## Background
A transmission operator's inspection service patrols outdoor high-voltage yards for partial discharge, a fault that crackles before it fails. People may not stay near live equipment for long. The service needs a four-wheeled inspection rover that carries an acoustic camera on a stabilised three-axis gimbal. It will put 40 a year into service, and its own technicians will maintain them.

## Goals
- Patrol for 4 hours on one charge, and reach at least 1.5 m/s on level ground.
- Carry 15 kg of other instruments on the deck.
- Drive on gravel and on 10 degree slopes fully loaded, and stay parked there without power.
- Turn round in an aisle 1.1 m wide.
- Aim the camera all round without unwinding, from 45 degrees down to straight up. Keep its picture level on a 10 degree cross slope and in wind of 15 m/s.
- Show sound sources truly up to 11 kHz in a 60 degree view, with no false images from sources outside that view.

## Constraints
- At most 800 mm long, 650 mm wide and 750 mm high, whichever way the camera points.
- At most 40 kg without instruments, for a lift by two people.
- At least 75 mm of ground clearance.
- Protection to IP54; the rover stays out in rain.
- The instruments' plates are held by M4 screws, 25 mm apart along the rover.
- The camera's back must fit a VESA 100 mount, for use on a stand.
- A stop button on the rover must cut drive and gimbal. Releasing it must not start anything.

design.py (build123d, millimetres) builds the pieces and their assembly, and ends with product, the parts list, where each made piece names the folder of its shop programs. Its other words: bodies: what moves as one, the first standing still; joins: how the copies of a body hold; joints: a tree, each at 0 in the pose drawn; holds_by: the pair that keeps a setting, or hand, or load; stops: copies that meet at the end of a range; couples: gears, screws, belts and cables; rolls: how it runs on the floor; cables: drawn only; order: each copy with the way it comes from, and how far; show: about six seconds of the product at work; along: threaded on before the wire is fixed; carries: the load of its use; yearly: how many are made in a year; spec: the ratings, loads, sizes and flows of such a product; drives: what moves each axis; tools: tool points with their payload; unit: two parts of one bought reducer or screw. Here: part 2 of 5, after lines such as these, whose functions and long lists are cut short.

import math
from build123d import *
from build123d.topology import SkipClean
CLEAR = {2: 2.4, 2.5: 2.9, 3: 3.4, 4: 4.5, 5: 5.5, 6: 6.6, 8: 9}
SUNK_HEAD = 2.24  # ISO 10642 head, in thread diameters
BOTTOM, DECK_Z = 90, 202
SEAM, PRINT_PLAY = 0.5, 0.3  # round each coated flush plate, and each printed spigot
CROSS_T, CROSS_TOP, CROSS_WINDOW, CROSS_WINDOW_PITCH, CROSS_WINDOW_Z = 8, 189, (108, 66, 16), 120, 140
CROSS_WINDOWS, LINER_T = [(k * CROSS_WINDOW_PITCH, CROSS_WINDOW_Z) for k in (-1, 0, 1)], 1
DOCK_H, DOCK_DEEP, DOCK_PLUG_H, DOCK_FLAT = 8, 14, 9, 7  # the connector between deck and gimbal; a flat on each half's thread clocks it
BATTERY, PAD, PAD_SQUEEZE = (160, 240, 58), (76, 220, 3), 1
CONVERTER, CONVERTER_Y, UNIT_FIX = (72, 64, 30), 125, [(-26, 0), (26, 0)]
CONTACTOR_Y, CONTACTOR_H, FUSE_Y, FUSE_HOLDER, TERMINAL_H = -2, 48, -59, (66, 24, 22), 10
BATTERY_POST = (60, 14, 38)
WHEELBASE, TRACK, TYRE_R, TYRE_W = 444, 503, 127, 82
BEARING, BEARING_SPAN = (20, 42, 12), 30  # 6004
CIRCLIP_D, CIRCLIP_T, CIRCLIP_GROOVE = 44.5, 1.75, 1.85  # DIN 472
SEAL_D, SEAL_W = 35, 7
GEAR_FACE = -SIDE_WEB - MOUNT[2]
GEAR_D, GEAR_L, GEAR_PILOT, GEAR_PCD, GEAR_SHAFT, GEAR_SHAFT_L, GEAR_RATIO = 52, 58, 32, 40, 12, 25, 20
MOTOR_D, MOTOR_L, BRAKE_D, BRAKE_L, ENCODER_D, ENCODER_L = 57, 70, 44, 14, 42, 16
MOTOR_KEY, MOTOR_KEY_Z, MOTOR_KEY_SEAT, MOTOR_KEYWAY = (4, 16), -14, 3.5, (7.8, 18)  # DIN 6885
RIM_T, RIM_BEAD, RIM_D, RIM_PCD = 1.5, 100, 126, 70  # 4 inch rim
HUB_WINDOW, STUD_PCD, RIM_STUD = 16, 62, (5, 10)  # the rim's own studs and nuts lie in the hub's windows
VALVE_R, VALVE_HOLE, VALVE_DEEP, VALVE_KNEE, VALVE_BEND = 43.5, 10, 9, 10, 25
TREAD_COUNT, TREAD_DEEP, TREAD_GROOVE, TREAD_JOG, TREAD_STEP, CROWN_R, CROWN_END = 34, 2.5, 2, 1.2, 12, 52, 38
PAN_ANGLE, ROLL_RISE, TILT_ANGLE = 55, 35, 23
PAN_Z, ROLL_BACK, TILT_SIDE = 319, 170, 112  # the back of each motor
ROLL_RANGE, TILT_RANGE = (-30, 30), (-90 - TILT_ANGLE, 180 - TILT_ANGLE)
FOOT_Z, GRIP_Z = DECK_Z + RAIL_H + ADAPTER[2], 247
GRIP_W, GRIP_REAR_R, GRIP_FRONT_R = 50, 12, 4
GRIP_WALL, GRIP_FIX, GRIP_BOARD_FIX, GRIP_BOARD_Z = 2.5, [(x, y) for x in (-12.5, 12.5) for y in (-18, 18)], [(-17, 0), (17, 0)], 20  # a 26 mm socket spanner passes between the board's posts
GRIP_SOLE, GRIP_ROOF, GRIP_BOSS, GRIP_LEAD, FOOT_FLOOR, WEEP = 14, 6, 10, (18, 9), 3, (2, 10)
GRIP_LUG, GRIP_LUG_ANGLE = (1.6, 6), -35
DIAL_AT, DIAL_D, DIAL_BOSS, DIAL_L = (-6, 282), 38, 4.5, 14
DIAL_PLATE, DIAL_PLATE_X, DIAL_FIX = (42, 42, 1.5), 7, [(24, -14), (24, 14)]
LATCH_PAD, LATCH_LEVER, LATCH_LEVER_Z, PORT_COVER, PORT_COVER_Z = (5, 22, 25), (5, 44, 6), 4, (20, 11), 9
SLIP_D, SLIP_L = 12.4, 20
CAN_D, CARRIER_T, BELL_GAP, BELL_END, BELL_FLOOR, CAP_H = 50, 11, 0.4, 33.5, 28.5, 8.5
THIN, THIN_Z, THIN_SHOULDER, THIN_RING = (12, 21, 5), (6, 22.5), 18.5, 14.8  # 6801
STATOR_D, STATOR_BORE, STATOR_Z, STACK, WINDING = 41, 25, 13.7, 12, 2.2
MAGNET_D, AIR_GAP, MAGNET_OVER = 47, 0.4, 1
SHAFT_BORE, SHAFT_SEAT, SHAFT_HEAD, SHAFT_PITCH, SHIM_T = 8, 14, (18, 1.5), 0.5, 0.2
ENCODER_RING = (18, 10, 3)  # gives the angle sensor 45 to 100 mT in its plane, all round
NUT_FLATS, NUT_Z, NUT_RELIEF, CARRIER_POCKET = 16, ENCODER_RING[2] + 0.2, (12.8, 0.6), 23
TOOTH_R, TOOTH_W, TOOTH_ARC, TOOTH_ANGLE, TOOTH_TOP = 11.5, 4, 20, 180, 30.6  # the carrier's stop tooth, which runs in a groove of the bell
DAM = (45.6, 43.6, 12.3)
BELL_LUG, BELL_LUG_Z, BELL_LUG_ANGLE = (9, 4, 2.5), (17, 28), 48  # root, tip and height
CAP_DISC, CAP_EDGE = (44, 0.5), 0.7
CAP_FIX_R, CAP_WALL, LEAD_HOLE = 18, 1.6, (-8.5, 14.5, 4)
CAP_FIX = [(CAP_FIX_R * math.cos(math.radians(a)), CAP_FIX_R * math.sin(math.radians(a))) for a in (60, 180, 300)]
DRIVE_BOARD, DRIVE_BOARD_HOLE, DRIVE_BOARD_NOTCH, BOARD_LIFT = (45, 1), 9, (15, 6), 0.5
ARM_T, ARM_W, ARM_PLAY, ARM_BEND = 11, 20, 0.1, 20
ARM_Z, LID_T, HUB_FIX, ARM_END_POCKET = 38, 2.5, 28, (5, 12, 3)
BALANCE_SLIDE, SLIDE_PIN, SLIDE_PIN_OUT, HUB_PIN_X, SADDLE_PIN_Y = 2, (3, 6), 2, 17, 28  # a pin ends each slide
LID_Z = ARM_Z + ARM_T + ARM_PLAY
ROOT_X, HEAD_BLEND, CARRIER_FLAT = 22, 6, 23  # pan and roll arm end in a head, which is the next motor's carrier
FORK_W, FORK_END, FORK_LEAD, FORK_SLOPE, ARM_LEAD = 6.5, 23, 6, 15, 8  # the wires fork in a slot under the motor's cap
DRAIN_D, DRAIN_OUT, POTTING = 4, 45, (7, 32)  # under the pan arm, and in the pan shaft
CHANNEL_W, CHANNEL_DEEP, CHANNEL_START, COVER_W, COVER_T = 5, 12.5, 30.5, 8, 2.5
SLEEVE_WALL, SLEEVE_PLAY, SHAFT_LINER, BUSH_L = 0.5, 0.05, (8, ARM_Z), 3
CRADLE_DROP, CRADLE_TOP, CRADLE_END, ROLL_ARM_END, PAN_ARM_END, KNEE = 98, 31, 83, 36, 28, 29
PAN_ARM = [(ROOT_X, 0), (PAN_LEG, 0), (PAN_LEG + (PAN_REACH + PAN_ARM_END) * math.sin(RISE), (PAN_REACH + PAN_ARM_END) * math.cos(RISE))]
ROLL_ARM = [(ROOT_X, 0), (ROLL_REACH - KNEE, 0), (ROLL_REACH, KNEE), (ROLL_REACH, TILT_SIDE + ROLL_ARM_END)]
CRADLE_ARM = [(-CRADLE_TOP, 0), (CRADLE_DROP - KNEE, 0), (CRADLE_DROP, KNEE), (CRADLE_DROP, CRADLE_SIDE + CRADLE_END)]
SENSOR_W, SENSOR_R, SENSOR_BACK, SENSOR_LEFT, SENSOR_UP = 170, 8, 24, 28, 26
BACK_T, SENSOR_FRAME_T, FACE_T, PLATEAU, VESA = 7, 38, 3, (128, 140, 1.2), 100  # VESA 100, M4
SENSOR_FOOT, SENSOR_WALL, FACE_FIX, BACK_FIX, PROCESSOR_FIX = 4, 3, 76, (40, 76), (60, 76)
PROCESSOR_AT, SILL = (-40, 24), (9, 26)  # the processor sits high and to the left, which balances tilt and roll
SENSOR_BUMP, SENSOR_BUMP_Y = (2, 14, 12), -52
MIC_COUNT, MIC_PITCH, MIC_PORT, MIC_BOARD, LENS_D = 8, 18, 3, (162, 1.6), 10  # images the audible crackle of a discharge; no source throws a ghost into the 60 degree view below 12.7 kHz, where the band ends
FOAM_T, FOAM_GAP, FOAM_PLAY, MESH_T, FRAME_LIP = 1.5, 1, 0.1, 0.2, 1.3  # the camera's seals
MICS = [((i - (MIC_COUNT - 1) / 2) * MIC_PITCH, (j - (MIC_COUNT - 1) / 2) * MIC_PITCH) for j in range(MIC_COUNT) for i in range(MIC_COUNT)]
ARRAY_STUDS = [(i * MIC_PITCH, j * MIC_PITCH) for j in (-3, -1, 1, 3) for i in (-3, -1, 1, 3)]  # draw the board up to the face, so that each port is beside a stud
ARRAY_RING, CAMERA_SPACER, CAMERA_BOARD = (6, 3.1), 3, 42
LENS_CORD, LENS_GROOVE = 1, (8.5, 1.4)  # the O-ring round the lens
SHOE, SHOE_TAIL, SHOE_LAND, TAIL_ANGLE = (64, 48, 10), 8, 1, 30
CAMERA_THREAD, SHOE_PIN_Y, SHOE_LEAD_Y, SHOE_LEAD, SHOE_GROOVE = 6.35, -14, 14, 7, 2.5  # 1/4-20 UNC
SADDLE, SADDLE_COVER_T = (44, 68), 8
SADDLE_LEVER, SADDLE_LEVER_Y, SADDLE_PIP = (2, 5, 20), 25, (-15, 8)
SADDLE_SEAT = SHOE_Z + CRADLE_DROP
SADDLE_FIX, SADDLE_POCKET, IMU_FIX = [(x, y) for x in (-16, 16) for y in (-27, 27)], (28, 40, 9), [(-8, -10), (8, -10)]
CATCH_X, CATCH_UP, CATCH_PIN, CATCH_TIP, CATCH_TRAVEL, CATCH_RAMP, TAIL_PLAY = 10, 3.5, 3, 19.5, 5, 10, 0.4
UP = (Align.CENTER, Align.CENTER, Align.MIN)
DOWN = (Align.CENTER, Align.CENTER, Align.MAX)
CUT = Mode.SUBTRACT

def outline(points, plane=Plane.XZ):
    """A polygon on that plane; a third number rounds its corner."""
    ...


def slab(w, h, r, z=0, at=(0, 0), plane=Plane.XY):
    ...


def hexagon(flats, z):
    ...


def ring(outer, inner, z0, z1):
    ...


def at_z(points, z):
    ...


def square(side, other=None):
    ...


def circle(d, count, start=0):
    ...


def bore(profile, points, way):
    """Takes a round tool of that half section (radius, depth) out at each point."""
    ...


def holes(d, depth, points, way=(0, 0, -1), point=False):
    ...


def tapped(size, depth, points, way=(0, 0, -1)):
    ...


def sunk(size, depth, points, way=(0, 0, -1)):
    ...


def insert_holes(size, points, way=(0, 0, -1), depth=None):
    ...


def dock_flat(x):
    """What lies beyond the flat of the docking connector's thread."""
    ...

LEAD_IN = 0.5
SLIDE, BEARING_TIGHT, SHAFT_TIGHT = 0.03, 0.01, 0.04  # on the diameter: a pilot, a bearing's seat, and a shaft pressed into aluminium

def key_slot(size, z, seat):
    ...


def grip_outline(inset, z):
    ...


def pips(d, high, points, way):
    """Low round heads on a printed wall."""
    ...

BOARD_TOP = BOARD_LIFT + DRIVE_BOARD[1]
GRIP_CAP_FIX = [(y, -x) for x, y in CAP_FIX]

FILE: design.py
def make_grip():
    """Its top is the pan motor's cap."""
    high, inner, dial = PAN_Z - GRIP_Z, GRIP_W - 2 * GRIP_WALL, (DIAL_AT[0], DIAL_AT[1] - GRIP_Z)
    with BuildPart() as grip:
        extrude(grip_outline(0, 0), high)
        chamfer(grip.edges().group_by(Axis.Z)[0], 0.6)
        extrude(slab(*PORT_COVER, 2, -GRIP_W / 2, (0, PORT_COVER_Z), Plane.YZ), -1)
        pips(4.5, 1.2, [(-GRIP_W / 2, s * 11, dial[1] - 9) for s in (-1, 1)], (-1, 0, 0))
        extrude(grip_outline(GRIP_WALL, GRIP_SOLE), high - CAP_H - GRIP_ROOF - GRIP_SOLE, mode=CUT)
        extrude(slab(2 * GRIP_FIX[-1][0] - GRIP_BOSS, inner, 0), GRIP_SOLE, mode=CUT)  # leaves a solid block round each insert
        extrude(slab(inner, 2 * GRIP_FIX[-1][1] - GRIP_BOSS, 0), GRIP_SOLE, mode=CUT)
        holes(CAN_D - 2 * CAP_WALL, CAP_H - CAP_WALL, [(0, 0, high)])
        with Locations(at_z(GRIP_CAP_FIX, high - BOARD_TOP)):
            Cylinder(3.5, CAP_H - BOARD_TOP, align=DOWN)
        with Locations((0, 0, high - CAP_H)):
            Cylinder(SLIP_D / 2 + 2, SLIP_L - 4, align=DOWN)
        extrude(slab(ARM_W - 2 * PRINT_PLAY, 1.4, 0, high, (0, -CARRIER_FLAT - 0.9)), CARRIER_T)  # clocks the carrier by its flat
        extrude(Rot(0, 0, GRIP_LUG_ANGLE) * slab(*GRIP_LUG, 0.5, high, ((CAN_D + GRIP_LUG[0]) / 2 + PRINT_PLAY, 0)), CARRIER_T)
        extrude(slab(ARM_W - 2 * PRINT_PLAY, 2, 0, high - 3, (0, -GRIP_W / 2 + 1)), 3)
        holes(SLIP_D + PRINT_PLAY, SLIP_L + CAP_H, [(0, 0, high)])
        holes(CLEAR[3], CAP_H + GRIP_ROOF, at_z(GRIP_CAP_FIX, high))
        holes(GRIP_LEAD[1], CAP_H + GRIP_ROOF, [(0, -GRIP_LEAD[0], high)])  # for the board's wires; it also drains the cup
        insert_holes(4, at_z(GRIP_FIX, 0), (0, 0, 1), 11)
        pips(5.5, 3, [(dial[0] + u, GRIP_WALL - GRIP_W / 2, dial[1] + v) for u, v in DIAL_FIX], (0, 1, 0))
        holes(1.7, GRIP_WALL + 3, [(dial[0] + u, -GRIP_W / 2, dial[1] + v) for u, v in DIAL_FIX], (0, 1, 0))
        holes(7.2, GRIP_WALL, [(dial[0], -GRIP_W / 2, dial[1])], (0, 1, 0))
    return grip.part


def make_dial_housing():
    """The grip's side lies on z = 0; the boss wraps its round corner."""
    with BuildPart() as housing:
        extrude(slab(*DIAL_PLATE[:2], 6, DIAL_PLATE[2], (DIAL_PLATE_X, 0)), -GRIP_REAR_R / 2)
        revolve(ring(DIAL_D, 0, -GRIP_REAR_R / 2, DIAL_BOSS), Axis.Z)
        extrude(slab(2 * GRIP_W, GRIP_W, GRIP_REAR_R, 0, (GRIP_W / 2 - DIAL_AT[0], -GRIP_W / 2), Plane.XZ), GRIP_W, both=True, mode=CUT)
        pips(4.5, 1.2, [(14.5, 17, DIAL_PLATE[2])], (0, 0, 1))
        holes(16, DIAL_BOSS + 1, [(0, 0, DIAL_BOSS)])
        holes(2.5, DIAL_PLATE[2], at_z(DIAL_FIX, DIAL_PLATE[2]))
    return housing.part


def make_dial():
    r = DIAL_D / 2
    with BuildPart() as dial:
        revolve(outline([(0, 0), (r, 0), (r, DIAL_L - 4), (r - 2.5, DIAL_L - 2), (r - 2.5, DIAL_L - 0.5), (r - 3, DIAL_L), (r - 5, DIAL_L), (r - 6, DIAL_L - 2), (0, DIAL_L - 2)]), Axis.Z)
        with BuildSketch():  # 6 mm shaft with a flat
            Circle(3.1)
            with Locations((3.1, 0)):
                Rectangle(3, 6, mode=CUT)
        extrude(amount=8, mode=CUT)
    return dial.part


# Gimbal motor

BOSS_TOP = THIN_Z[1] + THIN[2]
MAGNET_Z = (STATOR_Z - MAGNET_OVER, STATOR_Z + STACK + MAGNET_OVER)
BEARING_SEAT, STATOR_SEAT = THIN[1] - BEARING_TIGHT, STATOR_BORE - SLIDE
PHASE_PADS = circle(2.4, 3, 30)  # about the lead hole
EDGE = 0.3


def tooth_track(start, end, z):
    """What the stop tooth sweeps while its middle goes from one angle to the other."""
    with BuildLine() as line:
        CenterArc((0, 0), TOOTH_R, start - TOOTH_ARC / 2, end - start + TOOTH_ARC)
    with BuildSketch(Plane.XY.offset(z)) as sketch:
        SlotArc(line.wire(), TOOTH_W)
    return sketch.sketch


def carrier(flange):
    """Stator boss, bearing seats and stop tooth on a flange. A dam inside the bell's mouth turns the running gap into a labyrinth; the lead hole is potted."""
    seat, boss, c = BEARING_SEAT / 2, STATOR_SEAT / 2, EDGE
    with BuildPart() as body:
        add(flange)
        revolve(outline([(0, CARRIER_T), (boss + 1, CARRIER_T), (boss + 1, STATOR_Z), (boss, STATOR_Z), (boss, BOSS_TOP - c), (boss - c, BOSS_TOP), (0, BOSS_TOP)]), Axis.Z)
        revolve(outline([(0, 0), (0, BOSS_TOP), (seat + c, BOSS_TOP), (seat, BOSS_TOP - c), (seat, THIN_Z[1]), (THIN_SHOULDER / 2, THIN_Z[1]), (THIN_SHOULDER / 2, THIN_Z[0] + THIN[2]), (seat, THIN_Z[0] + THIN[2]),
                         (seat, THIN_Z[0] + c), (seat + c, THIN_Z[0]), (CARRIER_POCKET / 2, THIN_Z[0]), (CARRIER_POCKET / 2, 0)]), Axis.Z, mode=CUT)
        revolve(ring(*DAM[:2], CARRIER_T, DAM[2]), Axis.Z)
        with BuildPart(mode=Mode.ADD):
            extrude(tooth_track(TOOTH_ANGLE, TOOTH_ANGLE, BOSS_TOP), TOOTH_TOP - BOSS_TOP, dir=(0, 0, 1))
            revolve(ring(2 * (boss - c), 2 * (seat + c), BOSS_TOP, TOOTH_TOP), Axis.Z, mode=Mode.INTERSECT)
        holes(3, CARRIER_T, at_z(CAP_FIX, CARRIER_T))
        holes(LEAD_HOLE[2], CARRIER_T, [(*LEAD_HOLE[:2], CARRIER_T)])
    return body.part


def make_motor_carrier():
    """The pan motor's, which stands on the grip."""
    with BuildPart() as flange:
        Cylinder(CAN_D / 2, CARRIER_T, align=UP)
        chamfer(flange.edges().filter_by(GeomType.CIRCLE), EDGE)
        extrude(slab(10, CAN_D, 0, 0, (CARRIER_FLAT + 5, 0)), CARRIER_T, mode=CUT)
    return carrier(flange.part)


def head_outline(reach):
    """An arm's head, blended into its first leg, which is drawn as far as reach."""
    with BuildSketch() as sketch:
        Circle(CAN_D / 2)
        Rectangle(reach, ARM_W, align=(Align.MIN, Align.CENTER))
        fillet([v for v in sketch.vertices() if 0 < v.X < CAN_D / 2 and abs(v.Y) > 1], HEAD_BLEND)
    return sketch.sketch


def arm_head():
    with BuildPart() as flange:
        extrude(head_outline(CHANNEL_START), CARRIER_T)
    return carrier(flange.part)


def fork_slot():
    """Open only to the head's back, where the cap covers it."""
    with BuildSketch() as sketch:
        with Locations((FORK_END / 2, 0)):
            SlotOverall(FORK_END, FORK_W)
    return sketch.sketch


# Where the tooth stands in each bell at the ends of the range, and the direction midway between its two lugs
BELL_STOPS = {"roll": [TOOTH_ANGLE - 90 - q for q in ROLL_RANGE[::-1]], "tilt": [TOOTH_ANGLE - 90 - ROLL_RISE + TILT_ANGLE + q for q in TILT_RANGE]}
BELL_LUGS = {"roll": 90, "tilt": 270}
TRACK_FLOOR, LUG_BLEND = TOOTH_TOP + BELL_GAP, 4.5


def lug_outline(axis):
    (root, tip, high), r = BELL_LUG, CAN_D / 2
    with BuildSketch(Plane.XY.offset(BELL_LUG_Z[0])) as sketch:
        Circle(r)
        for s in (-1, 1):
            with PolarLocations(r, 1, BELL_LUGS[axis] + s * BELL_LUG_ANGLE):
                Polygon((-high, tip / 2 - root), (high, -tip / 2), (high, tip / 2), (-high, root - tip / 2), align=None)
        fillet([v for v in sketch.vertices() if abs(math.hypot(v.X, v.Y) - r) < 0.01 and abs(v.Y) > 1], LUG_BLEND)
        Circle(r + high - 0.01, mode=Mode.INTERSECT)
    return sketch.sketch


def make_motor_bell(axis="pan"):
    """The pan bell's groove runs all round; those of roll and tilt end, and are the hard stops."""
    r, seat, mouth, bore_r, c = CAN_D / 2, MAGNET_D / 2 + 0.02, CARRIER_T + BELL_GAP, (SHAFT_SEAT - SHAFT_TIGHT) / 2, EDGE
    with BuildPart() as bell:
        revolve(outline([(0, mouth), (r - c, mouth), (r, mouth + c), (r, BELL_END - LEAD_IN), (r - LEAD_IN, BELL_END), (0, BELL_END)]), Axis.Z)
        if axis in BELL_STOPS:
            extrude(lug_outline(axis), BELL_LUG_Z[1] - BELL_LUG_Z[0], dir=(0, 0, 1))
            extrude(tooth_track(*BELL_STOPS[axis], BELL_FLOOR), TRACK_FLOOR - BELL_FLOOR, dir=(0, 0, 1), mode=CUT)
        else:
            revolve(ring(2 * TOOTH_R + TOOTH_W, 2 * TOOTH_R - TOOTH_W, BELL_FLOOR, TRACK_FLOOR), Axis.Z, mode=CUT)
        revolve(outline([(0, mouth), (0, BELL_END), (bore_r + c, BELL_END), (bore_r, BELL_END - c), (bore_r, BELL_FLOOR),
                         (seat - 1.5, BELL_FLOOR), (seat - 1.5, MAGNET_Z[1]), (seat, MAGNET_Z[1]), (seat, mouth + c), (seat + c, mouth)]), Axis.Z, mode=CUT)
        holes(3, BELL_END - BELL_FLOOR, at_z(square(HUB_FIX), BELL_END))
    return bell.part


def make_motor_shaft():
    """Steps up from the magnet's nose to thread and journal, press seat and head."""
    nose, r, seat, head = (ENCODER_RING[1] - SLEEVE_PLAY) / 2, (THIN[0] - BEARING_TIGHT) / 2, SHAFT_SEAT / 2, (SHAFT_HEAD[0] - SLIDE) / 2
    step, top, c = ENCODER_RING[2], BELL_END + SHAFT_HEAD[1], EDGE
    with BuildPart() as shaft:
        revolve(outline([(SHAFT_BORE / 2, c), (SHAFT_BORE / 2 + c, 0), (nose, 0), (nose, step), (r - c, step), (r, step + c), (r, BOSS_TOP), (seat - 0.1, BOSS_TOP), (seat, BOSS_TOP + LEAD_IN), (seat, BELL_END),
                         (head, BELL_END), (head, top - c), (head - c, top), (SHAFT_BORE / 2 + LEAD_IN, top), (SHAFT_BORE / 2, top - LEAD_IN)]), Axis.Z)
    return shaft.part


def make_bearing_spacer():
    """Short by a shim, which is picked to the measured carrier and bearings for 0.01 of preload"""
    with BuildPart() as spacer:
        revolve(ring(THIN_RING, THIN[0] + 0.1, THIN_Z[0] + THIN[2], THIN_Z[1] - SHIM_T), Axis.Z)
    return spacer.part


def make_shaft_nut():
    with BuildPart() as nut:
        extrude(hexagon(NUT_FLATS, NUT_Z), THIN_Z[0] - LEAD_IN - NUT_Z)
        with Locations((0, 0, THIN_Z[0])):
            Cylinder(THIN_RING / 2, LEAD_IN, align=DOWN)
        holes(THIN[0], THIN_Z[0], [(0, 0, THIN_Z[0])])
        holes(*NUT_RELIEF, [(0, 0, THIN_Z[0])])
    return nut.part


CLAMP_Z = ARM_Z + ARM_T / 2


def make_arm_hub():
    r, c = CAN_D / 2, LEAD_IN
    with BuildPart() as hub:
        revolve(outline([(SHAFT_HEAD[0] / 2 + EDGE, BELL_END), (r - c, BELL_END), (r, BELL_END + c), (r, LID_Z), (SHAFT_BORE / 2, LID_Z), (SHAFT_BORE / 2, BELL_END + 2), (SHAFT_HEAD[0] / 2, BELL_END + 2), (SHAFT_HEAD[0] / 2, BELL_END + EDGE)]), Axis.Z)
        extrude(slab(CAN_D + 2, ARM_W + ARM_PLAY, 0, ARM_Z), LID_Z - ARM_Z, mode=CUT)
        holes(CLEAR[3], LID_Z - BELL_END, at_z(square(HUB_FIX), LID_Z))
        holes(4, r, [(0, r, CLAMP_Z)], (0, -1, 0))
        holes(SLIDE_PIN[0], ARM_Z - BELL_END, [(s * HUB_PIN_X, 0, ARM_Z) for s in (-1, 1)])  # the one under the arm's free end takes the pin
    return hub.part


def make_hub_lid():
    with BuildPart() as lid:
        Cylinder(CAN_D / 2, LID_T, align=UP)
        sunk(3, LID_T, at_z(square(HUB_FIX), LID_T))
    return lid.part


def make_motor_cap():
    r, recess, rim = CAN_D / 2, CAP_DISC[0] / 2 + PRINT_PLAY, -CAP_H - CAP_DISC[1]
    with BuildPart() as cap:
        revolve(outline([(0, -CAP_H), (recess, -CAP_H), (recess, rim), (r, rim, 2), (r, -CAP_EDGE), (r - CAP_EDGE, 0), (r - CAP_WALL, 0), (r - CAP_WALL, CAP_WALL - CAP_H), (0, CAP_WALL - CAP_H)]), Axis.Z)
        with Locations(at_z(CAP_FIX, -BOARD_TOP)):
            Cylinder(3.5, CAP_H - BOARD_TOP - 1, align=DOWN)
        with Locations(at_z(CAP_FIX, -CAP_H)):
            Cylinder(4.6, 3, align=UP)
        sunk(3, CAP_H, at_z(CAP_FIX, -CAP_H), (0, 0, 1))
    return cap.part


def make_cap_disc():
    """Covers the cap's screws."""
    with BuildPart() as cover:
        Cylinder(CAP_DISC[0] / 2, CAP_DISC[1], align=UP)
    return cover.part


def make_drive_board():
    with BuildPart() as board:
        Cylinder(DRIVE_BOARD[0] / 2, DRIVE_BOARD[1], align=UP)
        extrude(slab(20, DRIVE_BOARD_NOTCH[1], 1, 0, (DRIVE_BOARD_NOTCH[0] + 10, 0)), DRIVE_BOARD[1], mode=CUT)
        holes(DRIVE_BOARD_HOLE, DRIVE_BOARD[1], [(0, 0, DRIVE_BOARD[1])])
        holes(3.2, DRIVE_BOARD[1], at_z(CAP_FIX, DRIVE_BOARD[1]))
    return board.part


# Gimbal arms

def beside(path, gap):
    """The corners of the line that runs gap inside an arm's outer edge."""
    ways = [(Vector(b) - Vector(a)).normalized() for a, b in zip(path, path[1:])]
    normals = [Vector(-w.Y, w.X) for w in ways]
    pairs = zip([normals[0], *normals], [*normals, normals[-1]])
    return [tuple(Vector(p) + (m + n) * (gap / (1 + m.dot(n))))[:2] for p, (m, n) in zip(path, pairs)]


def arm_outline(path):
    outer, inner = list(path), beside(path, ARM_T)
    start = inner[0] if path[0][0] == ROOT_X else (*inner[0], 2)
    points = [outer[0], *[(*p, ARM_BEND) for p in outer[1:-1]], (*outer[-1], 2), (*inner[-1], 2), *[(*p, ARM_BEND - ARM_T) for p in inner[-2:0:-1]], start]
    return outline(points, Plane.XY.offset(-ARM_W / 2))


def channel_line(path, start, short):
    """The middle of an arm's cable channel, from x = start to short of its end."""
    middle = beside(path, ARM_T / 2)
    way = (Vector(middle[-1]) - Vector(middle[-2])).normalized()
    with BuildLine() as line:
        FilletPolyline((start, ARM_T / 2), *middle[1:-1], Vector(middle[-1]) - way * short, radius=ARM_BEND - ARM_T / 2)
    return line.wire()


def channel(arm, width, z):
    with BuildSketch(Plane.XY.offset(z)) as sketch:
        SlotArc(channel_line(*CHANNELS[arm][:3]), width)
    return sketch.sketch


def lead_hole(path, short, inside=False):
    """Where the harness leaves an arm's last leg, and the way that hole is drilled."""
    way = (Vector(path[-1]) - Vector(path[-2])).normalized()
    normal = Vector(-way.Y, way.X)
    return (tuple(Vector(path[-1]) - way * short + normal * (ARM_T * inside)), tuple(normal * (-1 if inside else 1)))


SADDLE_LEAD = CRADLE_END - SENSOR_LEFT - SHOE_LEAD_Y
CHANNELS = {"pan": (PAN_ARM, CHANNEL_START, PAN_ARM_END - 6, -1), "roll": (ROLL_ARM, CHANNEL_START, ROLL_ARM_END - 6, 1), "cradle": (CRADLE_ARM, -6, SADDLE_LEAD - 6, -1)}  # each on the side away from the clamp screw
ARM_LEADS = {"pan": [lead_hole(PAN_ARM, PAN_ARM_END)], "roll": [lead_hole(ROLL_ARM, ROLL_ARM_END)], "cradle": [((0, 0, 0), (0, 1, 0)), lead_hole(CRADLE_ARM, SADDLE_LEAD, True)]}
SADDLE_MIDDLE = CRADLE_END - SENSOR_LEFT
ARM_STOPS = {"pan": [lead_hole(PAN_ARM, PAN_ARM_END - HUB_PIN_X)], "roll": [lead_hole(ROLL_ARM, ROLL_ARM_END - HUB_PIN_X)],
             "cradle": [((-HUB_PIN_X, 0, 0), (0, 1, 0)), lead_hole(CRADLE_ARM, SADDLE_MIDDLE - SADDLE_PIN_Y, True)]}
ARM_STOP_HOLE = (SLIDE_PIN[0] + 2 * BALANCE_SLIDE, SLIDE_PIN_OUT + 0.5)
HUB_SLOT_L = math.sqrt(CAN_D ** 2 - ARM_W ** 2)
ARM_DRAINS = {"pan": [lead_hole(PAN_ARM, PAN_ARM_END + DRAIN_OUT)], "roll": [], "cradle": []}  # rain that gets into a channel leaves before it reaches the pan shaft
FORK_MOUTH, FORK_WAY = Vector(CHANNEL_START - CHANNEL_W / 2, ARM_T / 2, 0), Vector(1, 0, 0).rotate(Axis.Z, FORK_SLOPE)  # the hole from the slot into the channel
FORK_HOLE = (FORK_MOUTH - FORK_WAY * 14, 16.5)  # its start and its depth


def arm_end_pocket():
    return slab(*ARM_END_POCKET[:2], 2, -CRADLE_TOP, (ARM_T / 2, 0), Plane.YZ)


def arm(name):
    path, _, _, side = CHANNELS[name]
    with BuildPart() as bar:
        extrude(arm_outline(path), ARM_W, dir=(0, 0, 1))
        if path[0][0] == ROOT_X:
            add(Rot(-90, 0, 0) * arm_head())
            extrude(Rot(-90, 0, 0) * fork_slot(), THIN_Z[0], mode=CUT)
            holes(FORK_LEAD, FORK_HOLE[1], [FORK_HOLE[0]], FORK_WAY, True)
        else:
            extrude(arm_end_pocket(), ARM_END_POCKET[2], mode=CUT)
        extrude(channel(name, CHANNEL_W, side * ARM_W / 2), CHANNEL_DEEP, dir=(0, 0, -side), mode=CUT)
        extrude(channel(name, COVER_W, side * ARM_W / 2), COVER_T, dir=(0, 0, -side), mode=CUT)
        for size, places in (((ARM_LEAD, ARM_T / 2), ARM_LEADS), (ARM_STOP_HOLE, ARM_STOPS), ((DRAIN_D, ARM_T / 2), ARM_DRAINS)):
            for at, way in places[name]:
                holes(*size, [at], way, True)
    return bar.part


def arm_cover(name):
    """Ends at hub and saddle, so that it goes on, and comes off, with the arm in place."""
    side = CHANNELS[name][3]
    clamps = [(*ARM_LEADS[name][0], HUB_SLOT_L)] + [(*lead_hole(CRADLE_ARM, SADDLE_MIDDLE), SADDLE[1])] * (name == "cradle")
    with BuildPart() as cover:
        extrude(channel(name, COVER_W - 2 * PRINT_PLAY, side * ARM_W / 2), COVER_T, dir=(0, 0, -side))
        for at, way, length in clamps:
            with Locations(Plane(at, x_dir=way).location):
                Box(2 * ARM_T, length + 2 * PRINT_PLAY, 2 * ARM_W, mode=CUT)
    return cover.part


def make_pan_arm():
    return arm("pan")


def make_roll_arm():
    return arm("roll")


def make_cradle_arm():
    return arm("cradle")


def make_pan_arm_cover():
    return arm_cover("pan")


def make_roll_arm_cover():
    return arm_cover("roll")


def make_cradle_arm_cover():
    return arm_cover("cradle")


# Saddle and shoe: x forward, y along the cradle arm, whose underside lies on z = 0

TAIL_SLOPE = math.tan(math.radians(TAIL_ANGLE))
TAIL, TAIL_HALF = SHOE_TAIL * TAIL_SLOPE, (SHOE[1] + TAIL_PLAY) / 2 + SHOE_LAND * TAIL_SLOPE
SADDLE_H = SADDLE_SEAT + SHOE_TAIL
SHOE_CLAMP_Z, CATCH_Z = SADDLE_SEAT + 4, SADDLE_SEAT + CATCH_UP


def make_saddle():
    """The dovetail's play lies on the screw's side, so the clamped shoe stands in the middle."""
    tail = [(-TAIL_HALF, SADDLE_SEAT), (TAIL_HALF, SADDLE_SEAT), (TAIL_HALF - TAIL, SADDLE_H), (TAIL - TAIL_HALF, SADDLE_H)]
    with BuildPart() as saddle:
        extrude(slab(*SADDLE, 4, -ARM_PLAY), SADDLE_H + ARM_PLAY)
        extrude(slab(ARM_W + ARM_PLAY, SADDLE[1], 0, -ARM_PLAY), ARM_T + ARM_PLAY, mode=CUT)
        extrude(outline([(y + TAIL_PLAY / 2, z) for y, z in tail], Plane.YZ), SADDLE[0], both=True, mode=CUT)
        extrude(slab(*SADDLE_POCKET[:2], 5, SADDLE_SEAT), -SADDLE_POCKET[2], mode=CUT)
        holes(SHOE_LEAD, SADDLE_SEAT, [(0, SHOE_LEAD_Y, SADDLE_SEAT)])
        holes(2, SADDLE_SEAT, at_z(IMU_FIX, SADDLE_SEAT))
        tapped(3, 9, at_z(SADDLE_FIX, -ARM_PLAY), (0, 0, 1))
        holes(4, SADDLE[0] / 2, [(SADDLE[0] / 2, 0, ARM_T / 2)], (-1, 0, 0))
        holes(4, SADDLE[1] / 2 - TAIL_HALF + TAIL, [(0, SADDLE[1] / 2, SHOE_CLAMP_Z)], (0, -1, 0))
        holes(6, SADDLE[1] / 2 - TAIL_HALF + TAIL, [(CATCH_X, -SADDLE[1] / 2, CATCH_Z)], (0, 1, 0))
        for d, depth, point in ((SLIDE_PIN[0] - 0.2, SLIDE_PIN[1], True), (SLIDE_PIN[0], SLIDE_PIN[1] - 1, False)):  # drilled, then reamed
            holes(d, depth, [(0, SADDLE_PIN_Y, ARM_T)], (0, 0, 1), point)
    return saddle.part


def make_saddle_cover():
    with BuildPart() as cover:
        extrude(slab(*SADDLE, 4), SADDLE_COVER_T)
        lever_x = -SADDLE[0] / 2 - PRINT_PLAY - SADDLE_LEVER[0] / 2
        extrude(slab(SADDLE_LEVER[1], SADDLE_COVER_T + SADDLE_LEVER[2], 2, lever_x, (SADDLE_LEVER_Y, (SADDLE_COVER_T + SADDLE_LEVER[2]) / 2), Plane.YZ), SADDLE_LEVER[0] / 2, both=True)
        pips(SADDLE_LEVER[1], 1.5, [(-SADDLE[0] / 2, SADDLE_LEVER_Y, SADDLE_COVER_T / 2)], (-1, 0, 0))
        pips(7, 2, [(*SADDLE_PIP, 0)], (0, 0, -1))
        sunk(3, SADDLE_COVER_T, at_z(SADDLE_FIX, 0), (0, 0, 1))
    return cover.part


SHOE_NECK = SHOE[1] / 2 - (SHOE[2] - SHOE_LAND) * TAIL_SLOPE
SHOE_POCKET = (13, 5)
NOTCH_W, NOTCH_R = CATCH_PIN + 2 * BALANCE_SLIDE, 1.5
NOTCH_Y = NOTCH_R - CATCH_TIP
SHOE_RAMP = [(-SHOE[0] / 2, -SHOE[1] / 2), (CATCH_RAMP - SHOE[0] / 2, -SHOE[1] / 2), (-SHOE[0] / 2, NOTCH_Y)]


def catch_notch():
    return slab(NOTCH_W, SHOE[2], NOTCH_R, 0, (CATCH_X, NOTCH_Y - SHOE[2] / 2))

def make_sensor_shoe():
    """As it slides in, its ramp pushes the safety catch back, which then drops into the notch."""
    half = SHOE[1] / 2
    with BuildPart() as shoe:
        extrude(outline([(-half, 0), (half, 0), (half, SHOE_LAND), (SHOE_NECK, SHOE[2]), (-SHOE_NECK, SHOE[2]), (-half, SHOE_LAND)], Plane.YZ), SHOE[0] / 2, both=True)
        extrude(outline(SHOE_RAMP, Plane.XY), SHOE[2], dir=(0, 0, 1), mode=CUT)
        extrude(catch_notch(), SHOE[2], mode=CUT)
        holes(CLEAR[6], SHOE[2], [(0, 0, SHOE[2])])
        holes(*SHOE_POCKET, [(0, 0, 0)], (0, 0, 1))
        holes(SHOE_LEAD, SHOE[2], [(0, SHOE_LEAD_Y, SHOE[2])])
        holes(4, SHOE[2], [(0, SHOE_PIN_Y, SHOE[2])])
        with BuildSketch():  # the lead trails here while the shoe slides out far enough to uncover its plug
            with Locations((-SHOE[0] / 2, SHOE_LEAD_Y)):
                SlotCenterToCenter(SHOE[0], SHOE_LEAD - 1)
        extrude(amount=SHOE_GROOVE, mode=CUT)
    return shoe.part


# Acoustic camera: z forward from its back, x down

FRAME_END = BACK_T + SENSOR_FRAME_T
MIC_BOARD_Z = FRAME_END - MESH_T - FOAM_GAP - MIC_BOARD[1]
CAMERA_Z = MIC_BOARD_Z - CAMERA_SPACER - MIC_BOARD[1]
CAMERA_STUDS = square(2 * MIC_PITCH)
OUTER_STUDS = [at for at in ARRAY_STUDS if at not in CAMERA_STUDS]
PROCESSOR_SCREWS = [(PROCESSOR_AT[0] + x, PROCESSOR_AT[1] + y) for x, y in square(*PROCESSOR_FIX)]
BACK_SCREWS = square(2 * BACK_FIX[0], 2 * BACK_FIX[1])
BACK_EDGE_R, PLATEAU_ANGLE = 3, 30
BACK_WALL, BACK_RIM, BACK_BOSS, BACK_BLEND, LUG_Z, LUG_T, VESA_THREAD, BOSS_THREAD = 2, 4, 10, 4.5, 11, 4.5, 8, 7
BACK_BOSSES = square(VESA) + BACK_SCREWS + PROCESSOR_SCREWS
PROCESSOR_Z, PAD_SEAT, PAD_GAP = 14, 26, 1.6  # the board clears the VESA boss by 3, and squeezes its pad by a fifth
PLATEAU_RAMP = PLATEAU[2] / math.tan(math.radians(PLATEAU_ANGLE))
SPREADER = (48, 40, 7)
PAD_Z = PROCESSOR_Z - SPREADER[2] - PAD_GAP


def sensor_outline(inset, z=0):
    return slab(SENSOR_W - 2 * inset, SENSOR_W - 2 * inset, SENSOR_R - inset, z)


def plateau_outline(spread, z):
    return slab(PLATEAU[0] + 2 * spread, PLATEAU[1] + 2 * spread, 6 + spread, z)


def back_hollow():
    """Bosses near the rim are joined to it."""
    half = SENSOR_W / 2 - BACK_RIM
    with BuildSketch(Plane.XY.offset(BACK_WALL)) as sketch:
        Rectangle(2 * half, 2 * half)
        for x, y in BACK_BOSSES:
            beyond = [math.copysign(SENSOR_W / 2, u) if half - abs(u) < 1.5 * BACK_BOSS else u for u in (x, y)]
            if beyond != [x, y]:
                SlotCenterPoint(beyond, (x, y), BACK_BOSS, mode=CUT)
            else:
                with Locations((x, y)):
                    Circle(BACK_BOSS / 2, mode=CUT)
        fillet([v for v in sketch.vertices() if max(abs(v.X), abs(v.Y)) > half - 0.01], BACK_BLEND)
    return sketch.sketch


def pad_seat():
    return slab(PAD_SEAT, PAD_SEAT, 1, BACK_WALL, PROCESSOR_AT)


def make_sensor_back():
    """It is the processor's heat sink: 8 W warm it by about 25 K."""
    with BuildPart() as back:
        extrude(sensor_outline(0), BACK_T)
        fillet(back.edges().group_by(Axis.Z)[0], BACK_EDGE_R)
        extrude(plateau_outline(PLATEAU_RAMP, 0), -PLATEAU[2], taper=90 - PLATEAU_ANGLE)
        extrude(back_hollow(), BACK_T, dir=(0, 0, 1), mode=CUT)
        with Locations(at_z(BACK_BOSSES, BACK_T)):
            Cylinder(BACK_BOSS / 2, LUG_Z - BACK_T, align=UP)
        with Locations(at_z(PROCESSOR_SCREWS, LUG_Z)):
            Cylinder(BACK_BOSS / 2, PROCESSOR_Z - LUG_Z, align=UP)
        extrude(pad_seat(), PAD_Z - BACK_WALL)
        tapped(4, VESA_THREAD, at_z(square(VESA), -PLATEAU[2]), (0, 0, 1))
        tapped(3, BOSS_THREAD, at_z(BACK_SCREWS, LUG_Z) + at_z(PROCESSOR_SCREWS, PROCESSOR_Z))
    return back.part


def make_back_gasket():
    with BuildPart() as gasket:
        extrude(sensor_outline(FRAME_LIP + FOAM_PLAY), FOAM_T)
        extrude(sensor_outline(BACK_RIM - FOAM_PLAY), FOAM_T, mode=CUT)
    return gasket.part


def make_sensor_frame():
    inner = SENSOR_W - 2 * SENSOR_WALL
    with BuildPart() as frame:
        extrude(slab(SENSOR_W, SENSOR_W, SENSOR_R, BACK_T), SENSOR_FRAME_T)
        extrude(slab(inner, inner, SENSOR_R - SENSOR_WALL, BACK_T), SENSOR_FRAME_T, mode=CUT)
        for x, y in square(2 * FACE_FIX):
            extrude(slab(13, 13, 4, BACK_T, (x + math.copysign(1, x), y + math.copysign(1, y))), MIC_BOARD_Z - BACK_T)
        for x, y in BACK_SCREWS:
            extrude(slab(14, 13, 3, LUG_Z, (x, y + math.copysign(1.5, y))), LUG_T)
        extrude(slab(SILL[0] - 1, inner, 0, SENSOR_BACK - SILL[1] / 2, ((SENSOR_W - SILL[0] - 1) / 2, 0)), SILL[1])  # a sill carries the foot's moment to the corners
        extrude(slab(SENSOR_FOOT + SILL[0], 46, 1.5, SENSOR_BACK - SILL[1] / 2, (SENSOR_W / 2 + (SENSOR_FOOT - SILL[0]) / 2, 0)), SILL[1])
        extrude(slab(2 * SENSOR_BUMP[0], SENSOR_BUMP[1], 1.5, BACK_T, (SENSOR_W / 2, SENSOR_BUMP_Y)), SENSOR_BUMP[2])
        extrude(sensor_outline(FRAME_LIP, BACK_T), FOAM_GAP, mode=CUT)
        extrude(sensor_outline(FRAME_LIP, FRAME_END), -FOAM_GAP - MESH_T, mode=CUT)
        insert_holes(3, at_z(square(2 * FACE_FIX), MIC_BOARD_Z), depth=8)
        holes(CLEAR[3], LUG_T, at_z(BACK_SCREWS, LUG_Z + LUG_T))
        for d, depth, y in ((8, SENSOR_FOOT + SILL[0], 0), (4.3, 5, SHOE_PIN_Y), (SHOE_LEAD, SENSOR_FOOT + SILL[0], SHOE_LEAD_Y)):
            holes(d, depth, [(SENSOR_W / 2 + SENSOR_FOOT, y, SENSOR_BACK)], (-1, 0, 0))
    return frame.part


def make_sensor_face():
    with BuildPart() as face:
        extrude(slab(SENSOR_W, SENSOR_W, SENSOR_R), FACE_T)
        holes(MIC_PORT, FACE_T, at_z(MICS, FACE_T))
        bore([(LENS_D / 2 + EDGE, 0), (LENS_D / 2, EDGE), (LENS_D / 2, FACE_T), (0, FACE_T)], [(0, 0, 0)], (0, 0, 1))
        holes(3, FACE_T, at_z(ARRAY_STUDS, FACE_T))
        sunk(3, FACE_T, at_z(square(2 * FACE_FIX), FACE_T))
    return face.part


def mic_layer(sketch, thick, screw, stud, port=None):
    with BuildPart() as layer:
        extrude(sketch, thick)
        holes(LENS_D + 0.5, thick, [(0, 0, thick)])
        holes(screw, thick, at_z(square(2 * FACE_FIX), thick))
        holes(stud, thick, at_z(ARRAY_STUDS, thick))
        if port:
            holes(port, thick, at_z(MICS, thick))
    return layer.part


def make_rain_mesh():
    """Water-repellent acoustic mesh behind the face's holes."""
    return mic_layer(sensor_outline(FRAME_LIP + FOAM_PLAY), MESH_T, CLEAR[3], ARRAY_RING[0] + 2 * FOAM_PLAY)


def make_port_gasket():
    """Closed-cell foam: seals each port from the next, and the face to the frame. A ring on each stud sets its squeeze"""
    return mic_layer(sensor_outline(FRAME_LIP + FOAM_PLAY), FOAM_T, CLEAR[3], ARRAY_RING[0] + 2 * FOAM_PLAY, MIC_PORT)


def make_microphone_board():
    """The microphones sit on its back, and hear through its ports, the gasket's, the mesh and the face's holes"""
    return mic_layer(slab(MIC_BOARD[0], MIC_BOARD[0], 5), MIC_BOARD[1], 3.2, 3.2, 0.5)


# Bought parts

def turned(*profile):
    with BuildPart() as part:
        revolve(outline(profile), Axis.Z)
    return part.part


def tube(outer, inner, z0, z1):
    with BuildPart() as part:
        revolve(ring(outer, inner, z0, z1), Axis.Z)
    return part.part


def screw(kind, d, length):
    """ISO 10642 (sunk), 7380 (button), 4762 (cap), 4017 (hex) or a pan-head tapping screw."""
    r, head = d / 2, {"sunk": SUNK_HEAD * d / 2, "button": 0.95 * d if d < 6 else 5.25, "cap": {2: 1.9, 4: 3.5, 5: 4.25, 6: 5}.get(d, 0.9 * d), "hex": 6.5, "pan": 0.95 * d}[kind]
    top = {"sunk": 0, "button": 0.55 * d, "cap": d, "hex": 5.3, "pan": 0.8 * d}[kind]
    crown = {"sunk": [(r, r - head), (head, 0)], "button": [(r, 0), (head, 0), (head, 0.15 * top), (0.8 * head, 0.65 * top), (0.42 * head, top)], "cap": [(r, 0), (head, 0), (head, 0.9 * top), (0.92 * head, top)],
             "hex": [(r, 0), (head, 0), (head, top)], "pan": [(r, 0), (head, 0), (head, 0.55 * top), (0.65 * head, top)]}[kind]
    tip = [(0.2, -length), (r, 0.8 * d - length)] if kind == "pan" else [(0.8 * r, -length), (r, 0.2 * r - length)]
    with BuildPart() as part:
        revolve(outline([(0, -length), *tip, *crown, (0, top)]), Axis.Z)
        if kind == "hex":
            extrude(hexagon(2 * head, 0), top - 0.6)
        else:
            extrude(hexagon(0.6 * d, top), -0.35 * d, mode=CUT)
    return part.part


def panel_nut(flats, d, z, thick):
    with BuildPart() as nut:
        extrude(hexagon(flats, z), -thick)
        holes(d, thick, [(0, 0, z)])
    return nut.part


def make_array_nut():
    return panel_nut(5.5, 3, 2.4, 2.4)


def make_lock_nut():
    with BuildPart() as nut:
        extrude(hexagon(8, 0), 4.7)
        Cylinder(3.6, 6.2, align=UP)
        holes(RIM_STUD[0], 6.2, [(0, 0, 6.2)])
    return nut.part


def dowel(d, length, first=EDGE, last=EDGE):
    return turned((0, 0), *[(d / 2 - first, 0)] * bool(first), (d / 2, first), (d / 2, length - last), (d / 2 - last, length), (0, length))


def block(length, width, high):
    with BuildPart() as part:
        extrude(slab(length, width, 1), high)
    return part.part


def sleeve(hole, z0, z1):
    return tube(hole - SLEEVE_PLAY, hole - 2 * SLEEVE_WALL, z0, z1)


def make_shaft_potting():
    """Poured round the wires, it keeps water off the slip ring."""
    wide, narrow = SHAFT_BORE / 2, SHAFT_BORE / 2 - SLEEVE_WALL
    with BuildPart() as plug:
        revolve(outline([(0, POTTING[0]), (wide, POTTING[0]), (wide, SHAFT_LINER[0]), (narrow, SHAFT_LINER[0]), (narrow, POTTING[1]), (0, POTTING[1])]), Axis.Z)
        for wire in WIRES.values():
            holes(wire["d"], POTTING[1], [(-wire["lane"][0], wire["lane"][1], POTTING[1])])
    return plug.part


def make_window_liner():
    with BuildPart() as liner:
        extrude(slab(*CROSS_WINDOW), CROSS_T)
        extrude(slab(CROSS_WINDOW[0] - 2 * LINER_T, CROSS_WINDOW[1] - 2 * LINER_T, CROSS_WINDOW[2] - LINER_T), CROSS_T, mode=CUT)
    return liner.part


def make_camera_screw():
    r = CAMERA_THREAD / 2
    with BuildPart() as part:
        revolve(outline([(0, -12), (2.6, -12), (r, -11.4), (r, 0), (5.5, 0), (5.5, 4), (0, 4)]), Axis.Z)
        extrude(hexagon(4, 4), -2.5, mode=CUT)
    return part.part


def make_key(size, z, seat):
    with BuildPart() as key:
        extrude(key_slot(size, z, seat), size[0])
    return key.part


def make_circlip():
    with BuildPart() as clip:
        revolve(ring(CIRCLIP_D, 37, -CIRCLIP_T, 0), Axis.Z)
        extrude(slab(10, 6, 0, 0, (20, 0)), -CIRCLIP_T, mode=CUT)
        holes(2, CIRCLIP_T, [(19.8, s * 5, 0) for s in (-1, 1)])
    return clip.part


def make_oring(inner, cord):
    with BuildPart() as part:
        Torus((inner + cord) / 2, cord / 2)
    return part.part


def make_shaft_seal():
    r, out = BEARING[0] / 2, SEAL_D / 2
    return turned((r, SEAL_W), (out, SEAL_W), (out, 0), (out - 1.8, 0), (out - 1.8, SEAL_W - 1.8), (r + 2.5, SEAL_W - 1.8), (r + 2.5, 1), (r + 0.8, 1), (r, 2), (r + 1, 5), (r, SEAL_W - 0.6))


def make_gearbox():
    """Its flange lies on z = 0."""
    with BuildPart() as case:
        revolve(outline([(GEAR_SHAFT / 2 + 0.1, 3), ((GEAR_PILOT - SLIDE) / 2, 3), ((GEAR_PILOT - SLIDE) / 2, 0), (GEAR_D / 2 - 1, 0), (GEAR_D / 2, -1), (GEAR_D / 2, -GEAR_L), (4.2, -GEAR_L), (4.2, 8 - GEAR_L),
                         (20, 8 - GEAR_L), (20, -16), (GEAR_SHAFT / 2 + 0.1, -16)]), Axis.Z)
        holes(5, 11, at_z(circle(GEAR_PCD, 4), 0))
    return case.part


def make_gearbox_output():
    """The shaft with its planet carriers."""
    r = (GEAR_SHAFT - 0.02) / 2
    with BuildPart() as output:
        revolve(outline([(0, GEAR_SHAFT_L), (r - LEAD_IN, GEAR_SHAFT_L), (r, GEAR_SHAFT_L - LEAD_IN), (r, -16.5), (19, -16.5), (19, 9 - GEAR_L), (4.5, 9 - GEAR_L), (4.5, 20 - GEAR_L), (0, 20 - GEAR_L)]), Axis.Z)
        extrude(key_slot(MOTOR_KEY, MOTOR_KEY_Z - GEAR_FACE, MOTOR_KEY_SEAT), r, mode=CUT)
    return output.part


def make_wheel_motor():
    front, back, r = -GEAR_L, -GEAR_L - MOTOR_L, MOTOR_D / 2
    with BuildPart() as motor:
        revolve(outline([(4.1, front), (r - 1, front), (r, front - 1), (r, back + 1), (r - 1, back), (4.1, back), (4.1, back + 10), (14, back + 10), (14, front - 10), (4.1, front - 10)]), Axis.Z)
    return motor.part


def make_wheel_rotor():
    front, back = -GEAR_L, -GEAR_L - MOTOR_L
    return turned((0, front + 19), (4, front + 19), (4, front - 10.5), (13.5, front - 10.5), (13.5, back + 10.5), (4, back + 10.5), (4, back - BRAKE_L - 8), (0, back - BRAKE_L - 8))


def make_wheel_brake():
    back = -GEAR_L - MOTOR_L
    return tube(BRAKE_D, 8.4, back - BRAKE_L, back)


def make_wheel_encoder():
    back = -GEAR_L - MOTOR_L - BRAKE_L
    return turned((4.5, back), (ENCODER_D / 2, back), (ENCODER_D / 2, back - ENCODER_L, 2), (0, back - ENCODER_L), (0, back - 9), (4.5, back - 9))


def crown(angle, depth):
    """A point of the tyre's section, so deep under the tread."""
    return (TYRE_R - CROWN_R + (CROWN_R - depth) * math.cos(math.radians(angle)), (CROWN_R - depth) * math.sin(math.radians(angle)))


def mirrored(points):
    return [(r, -z) for r, z in points]


TYRE_INSIDE = [(RIM_BEAD / 2 + 0.4, 18), (72, 29), crown(42, 8)]
TYRE_WALL = [crown(CROWN_END + 2, TREAD_DEEP), (88, TYRE_W / 2 - 0.5), (RIM_D / 2 + 1, 29)]


def tread_block(row):
    """A stepped diamond, or a siped lug on the shoulder; u runs round the tyre, v across it."""
    long, wide = math.pi * crown(row * TREAD_STEP, 0)[0] / TREAD_COUNT - TREAD_GROOVE * 0.7, CROWN_R * math.radians(TREAD_STEP) - TREAD_GROOVE * 0.7
    if abs(row) == 3:
        half = [(long - 1.5, -2), (long - 1.5, 1.5), (long - 3, 2.5), (long - 3, 12), (2.6, 12), (2.6, 4), (1.4, 4), (1.4, 12)]
        return [(u, v * row / 3) for u, v in [(0, -wide), *half, *[(-u, v) for u, v in reversed(half)]]]
    edge = [(long, 0), (long / 2 + TREAD_JOG, wide / 2), (long / 2, wide / 2 - TREAD_JOG)]
    return [p for s in (1, -1) for p in [(s * u, s * v) for u, v in edge] + [(-s * v * long / wide, s * u * wide / long) for u, v in edge]]


def make_tyre():
    bead = [TYRE_WALL[-1], (56, 27.4), (RIM_BEAD / 2 + 2.6, 25.4), (RIM_BEAD / 2 + 0.4, 21.5), TYRE_INSIDE[0]]
    skin, pitch = [crown(CROWN_END, 0), (108, 37), (104, 34)], 360 / TREAD_COUNT
    with BuildPart() as envelope:
        with BuildSketch(Plane.XZ):
            with BuildLine():
                ThreePointArc(skin[0], crown(0, 0), *mirrored(skin[:1]))
                Polyline(*skin, crown(0, TREAD_DEEP + 2), *mirrored(skin[::-1]))
            make_face()
        revolve(axis=Axis.Z)
    with BuildPart() as sector:
        with BuildSketch(Plane.XZ):
            with BuildLine():
                ThreePointArc(TYRE_WALL[0], crown(0, TREAD_DEEP), *mirrored(TYRE_WALL[:1]))
                ThreePointArc(TYRE_INSIDE[-1], crown(0, 8), *mirrored(TYRE_INSIDE[-1:]))
                for side in (list, mirrored):
                    wall = ThreePointArc(*side(TYRE_WALL))
                    Polyline(*side(bead))
                    ThreePointArc(*side(TYRE_INSIDE))
            make_face()
            for along, r in ((0.16, 1.2), (0.21, 0.5), (0.24, 0.5), (0.27, 0.5), (0.3, 0.5), (0.88, 0.6)):  # kerbing ribs
                with Locations([((wall @ along).X, s * (wall @ along).Y) for s in (-1, 1)]):
                    Circle(r)
        revolve(axis=Axis.Z, revolution_arc=pitch)
        for row in range(-3, 4):
            angle = math.radians(row * TREAD_STEP)
            r, z = crown(row * TREAD_STEP, -1)
            face = Plane(origin=(r, 0, z), x_dir=(0, 1, 0), z_dir=(math.cos(angle), 0, math.sin(angle)))
            block = extrude(outline(tread_block(row), face), 9 if abs(row) == 3 else 6, dir=-face.z_dir, mode=Mode.PRIVATE) & envelope.part
            add([Rot(0, 0, turn) * block for turn in ([pitch / 2] if row % 2 else [0, pitch])])
        revolve(ring(3 * TYRE_R, RIM_BEAD / 2, -TYRE_W, TYRE_W), Axis.Z, pitch, mode=Mode.INTERSECT)
    with SkipClean(), BuildPart() as tyre:
        add(sector.solid().fuse(*[Rot(0, 0, k * pitch) * sector.solid() for k in range(1, TREAD_COUNT)], glue=True), clean=False)
    return tyre.part


def make_inner_tube():
    """Its valve leans toward the axle, which leaves room for an 18 mm pump chuck."""
    with BuildPart() as inner:
        with BuildSketch(Plane.XZ):
            for inset, mode in ((0.2, Mode.ADD), (1.4, CUT)):
                wall = [(TYRE_INSIDE[0][0] + inset, TYRE_INSIDE[0][1] - inset - 1), (TYRE_INSIDE[1][0], TYRE_INSIDE[1][1] - inset - 0.3), crown(41.5 - inset, 8.2 + inset)]
                with BuildLine():
                    ThreePointArc(*wall)
                    ThreePointArc(wall[-1], crown(0, 8.2 + inset), *mirrored(wall[-1:]))
                    ThreePointArc(*mirrored(wall))
                    Line(wall[0], *mirrored(wall[:1]))
                make_face(mode=mode)
        revolve(axis=Axis.Z)
        with Locations((0, 0.8 - VALVE_R, 1.5)):
            Cylinder(2.8, VALVE_KNEE - 1.5, align=UP)
        with Locations(Location((0, 0.8 - VALVE_R, VALVE_KNEE), (-VALVE_BEND, 0, 0))):
            Sphere(3.1)
            Cylinder(2.7, 10, align=UP)
            with Locations((0, 0, 10)):
                Cylinder(3.8, 9, align=UP)
        with Locations(Location((0, -VALVE_R, 4.6), (90, 0, 0))):
            Cylinder(2.5, RIM_BEAD / 2 + 1.2 - VALVE_R, align=UP)
    return inner.part


def make_stator():
    with BuildPart() as stack:
        revolve(ring(STATOR_D, STATOR_BORE, STATOR_Z, STATOR_Z + STACK), Axis.Z)
        with PolarLocations(STATOR_D / 2, 18):
            Box(8, 1.2, 4 * STATOR_Z, mode=CUT)
    return stack.part


def make_windings():
    with BuildPart() as windings:
        for z in (STATOR_Z - WINDING, STATOR_Z + STACK):
            revolve(ring(STATOR_D - 3, STATOR_BORE + 4, z, z + WINDING), Axis.Z)
        with PolarLocations(STATOR_D / 2 - 2.6, 18):
            with Locations((0, 0, STATOR_Z)):
                Box(2, 1, STACK, align=UP)
    return windings.part


def make_magnet_ring():
    with BuildPart() as rotor:
        revolve(ring(MAGNET_D, STATOR_D + 2 * AIR_GAP, *MAGNET_Z), Axis.Z)
        with PolarLocations(STATOR_D / 2 + AIR_GAP, 22):
            Box(2.4, 0.6, 4 * STATOR_Z, mode=CUT)
    return rotor.part


CLAMP_L, SHOE_SCREW_L, STOP_DEEP, SLIP_Z, CATCH_THREAD, CATCH_HEAD = 18, 16, 47, -7, 9, 4
SHOE_POINT = [(0.5, 0), (2, 1.5 * TAIL_SLOPE)]  # a 120 degree cone, which lies along the shoe's flank


def make_thumb_screw(length=CLAMP_L, tip=((1.6, 0), (2, 0.4))):
    """Its tip lies on z = 0."""
    with BuildPart() as part:
        revolve(outline([(0, 0), *tip, (2, length), (6, length), (6, length + 7.3), (5.3, length + 8), (0, length + 8)]), Axis.Z)
        holes(1, 8, at_z(circle(12.2, 16), length + 8))
    return part.part


def make_clamp_lever():
    with BuildPart() as part:
        revolve(outline([(0, 0), (1.6, 0), (2, 0.4), (2, CLAMP_L), (4.5, CLAMP_L), (6, CLAMP_L + 6), (6, CLAMP_L + 9), (5, CLAMP_L + 10), (0, CLAMP_L + 10)]), Axis.Z)
        extrude(slab(20, 5, 2, CLAMP_L + 6, (9, 0)), 3.5)
    return part.part


def make_catch_body():
    """The saddle's side lies on z = 0."""
    with BuildPart() as body:
        Cylinder(3, CATCH_THREAD, align=DOWN)
        extrude(hexagon(8, 0), CATCH_HEAD)
        holes(CATCH_PIN, CATCH_HEAD + CATCH_THREAD, [(0, 0, CATCH_HEAD)])
    return body.part


def make_catch_pin():
    r, tip = (CATCH_PIN - SLIDE) / 2, CATCH_TIP - SADDLE[1] / 2
    return turned((0, tip), (r - EDGE, tip), (r, tip + EDGE), (r, CATCH_HEAD), (3.5, CATCH_HEAD), (3.5, CATCH_HEAD + 4), (5.5, CATCH_HEAD + 6), (5.5, CATCH_HEAD + 9, 1.5), (0, CATCH_HEAD + 9))


def unit(size, fix, thread, terminals, fins=0):
    """A cased electrical unit with tapped holes in its base; terminals are (x, y, length, width, height) on its top."""
    with BuildPart() as case:
        extrude(slab(*size[:2], 3), size[2])
        if fins:
            with Locations((0, 0, size[2])):
                with GridLocations(0, 6, 1, fins):
                    Box(size[0] - 36, 3, 10, mode=CUT)
        for x, y, l, w, h in terminals:
            extrude(slab(l, w, 1, size[2], (x, y)), h)
        if fix:
            holes(thread, 8, at_z(fix, 0), (0, 0, 1))
    return case.part


def module(size, thick, fix, hole, chips):
    """A bare bought board; chips are (x, y, length, width, height)."""
    with BuildPart() as board:
        extrude(slab(*size, 2), thick)
        for x, y, l, w, h in chips:
            extrude(slab(l, w, 0, thick if h > 0 else 0, (x, y)), h)
        holes(hole, thick, at_z(fix, thick))
    return board.part


LENS_SEAL_Z = FRAME_END + (FACE_T + EDGE) / 2


def make_video_camera():
    """Its board is clamped on the four middle studs, which square and clock it to the array."""
    r, front = (LENS_D - SLIDE) / 2, FRAME_END + FACE_T
    with BuildPart() as camera:
        add(Pos(0, 0, CAMERA_Z) * module((CAMERA_BOARD, CAMERA_BOARD), MIC_BOARD[1], CAMERA_STUDS, 3.2, [(-15, 0, 6, 10, -4)]))
        revolve(outline([(0, CAMERA_Z), (r, CAMERA_Z), (r, front), (3, front), (0, front - 1)]), Axis.Z)
        revolve(ring(LENS_D, LENS_GROOVE[0], LENS_SEAL_Z - LENS_GROOVE[1] / 2, LENS_SEAL_Z + LENS_GROOVE[1] / 2), Axis.Z, mode=CUT)
    return camera.part


def make_battery():
    with BuildPart() as pack:
        extrude(slab(*BATTERY[:2], 5), BATTERY[2])
        for s in (-1, 1):
            extrude(slab(24, 20, 3, BATTERY[1] / 2, (s * BATTERY_POST[0], BATTERY_POST[2]), Plane.XZ), BATTERY_POST[1])
    return pack.part


def make_contactor():
    with BuildPart() as contactor:
        extrude(slab(66, 42, 8), 10)
        Cylinder(20, CONTACTOR_H, align=UP)
        with Locations(at_z([(0, -11), (0, 11)], CONTACTOR_H)):
            Cylinder(4, TERMINAL_H, align=UP)
        holes(4, 8, at_z(UNIT_FIX, 0), (0, 0, 1))
    return contactor.part


def make_stop_body():
    """The panel's face lies on z = 0."""
    return turned((0, -13), (11, -13), (11, 0), (15, 0), (15, 4), (13.5, 5), (8.1, 5), (8.1, -4.5), (0, -4.5))


def make_stop_head():
    return turned((0, -0.5), (8, -0.5), (8, 9), (11, 9), (15, 14), (15, 22, 3), (7, 24), (0, 24))


def contact_block(length, width, deep):
    with BuildPart() as contacts:
        extrude(slab(29, 29, 2, -9.5), -9.5)
        holes(22, 3.5, [(0, 0, -9.5)])
        extrude(slab(length, width, 1, -19), 19 - deep)
    return contacts.part


def make_main_switch():
    with BuildPart() as switch:
        revolve(outline([(0, -13), (11, -13), (11, 0), (16, 0), (16, 4), (11, 6), (11, 10), (0, 10)]), Axis.Z)
        extrude(slab(8, 30, 3, 6), 14)
    return switch.part


def make_start_key():
    with BuildPart() as key:
        extrude(slab(16, 16, 1.5), 3)
        chamfer(key.edges().group_by(Axis.Z)[-1], 0.6)
        Cylinder(6, 18, align=DOWN)
    return key.part


def make_port(*keys):
    """IEC 61076-2 M12 socket; the ribs at these angles are its coding."""
    with BuildPart() as port:
        revolve(outline([(0, -16), (8, -16), (8, 0), (10, 0), (10, 3), (7.5, 3), (7.5, 7), (6, 7), (6, 0), (5, 0), (5, -6), (0, -6)]), Axis.Z)
        for angle in keys:
            with PolarLocations(4.6, 1, angle):
                Box(1.6, 1.4, 6, align=DOWN)
    return port.part


def make_gimbal_socket():
    """Potted, and sealed under its flange, which lies on z = 0."""
    with BuildPart() as socket:
        revolve(outline([(0, -DOCK_DEEP), (8, -DOCK_DEEP), (8, 0), (11, 0), (11, 2), (8, 2), (8, DOCK_H), (7, DOCK_H), (6, DOCK_H - 1.5), (6, 0), (0, 0)]), Axis.Z)
        extrude(dock_flat(DOCK_FLAT), -DOCK_DEEP, mode=CUT)
    return socket.part


def make_gimbal_plug():
    """The underside of the grip's foot lies on z = 0."""
    tip = DECK_Z + 0.5 - FOOT_Z
    with BuildPart() as plug:
        revolve(outline([(0, tip), (5.4, tip), (5.95, tip + 1), (5.95, -2), (10, -2), (10, 0), (8, 0), (8, DOCK_PLUG_H), (0, DOCK_PLUG_H)]), Axis.Z)
        extrude(dock_flat(DOCK_FLAT), DOCK_PLUG_H, mode=CUT)
    return plug.part


def make_port_cap():
    with BuildPart() as cap:
        revolve(outline([(0, 2), (6, 2), (6, 7), (8, 7), (8, 14), (7, 15), (3, 15), (3, 17), (0, 17)]), Axis.Z)
        holes(1.4, 8, at_z(circle(16.4, 14), 15))
    return cap.part


def make_deck_socket():
    with BuildPart() as socket:
        revolve(outline([(0, -11), (4, -11), (4, 0), (4.5, 0), (4.5, 4), (3, 4), (3, 1), (0, 1)]), Axis.Z)
        extrude(hexagon(11, 0), 1)
    return socket.part


def make_socket_cap():
    return turned((0, 1.5), (3, 1.5), (3, 4), (5.2, 4), (5.2, 12), (2.5, 13), (2.5, 17), (4.5, 18), (4.5, 20), (0, 20))
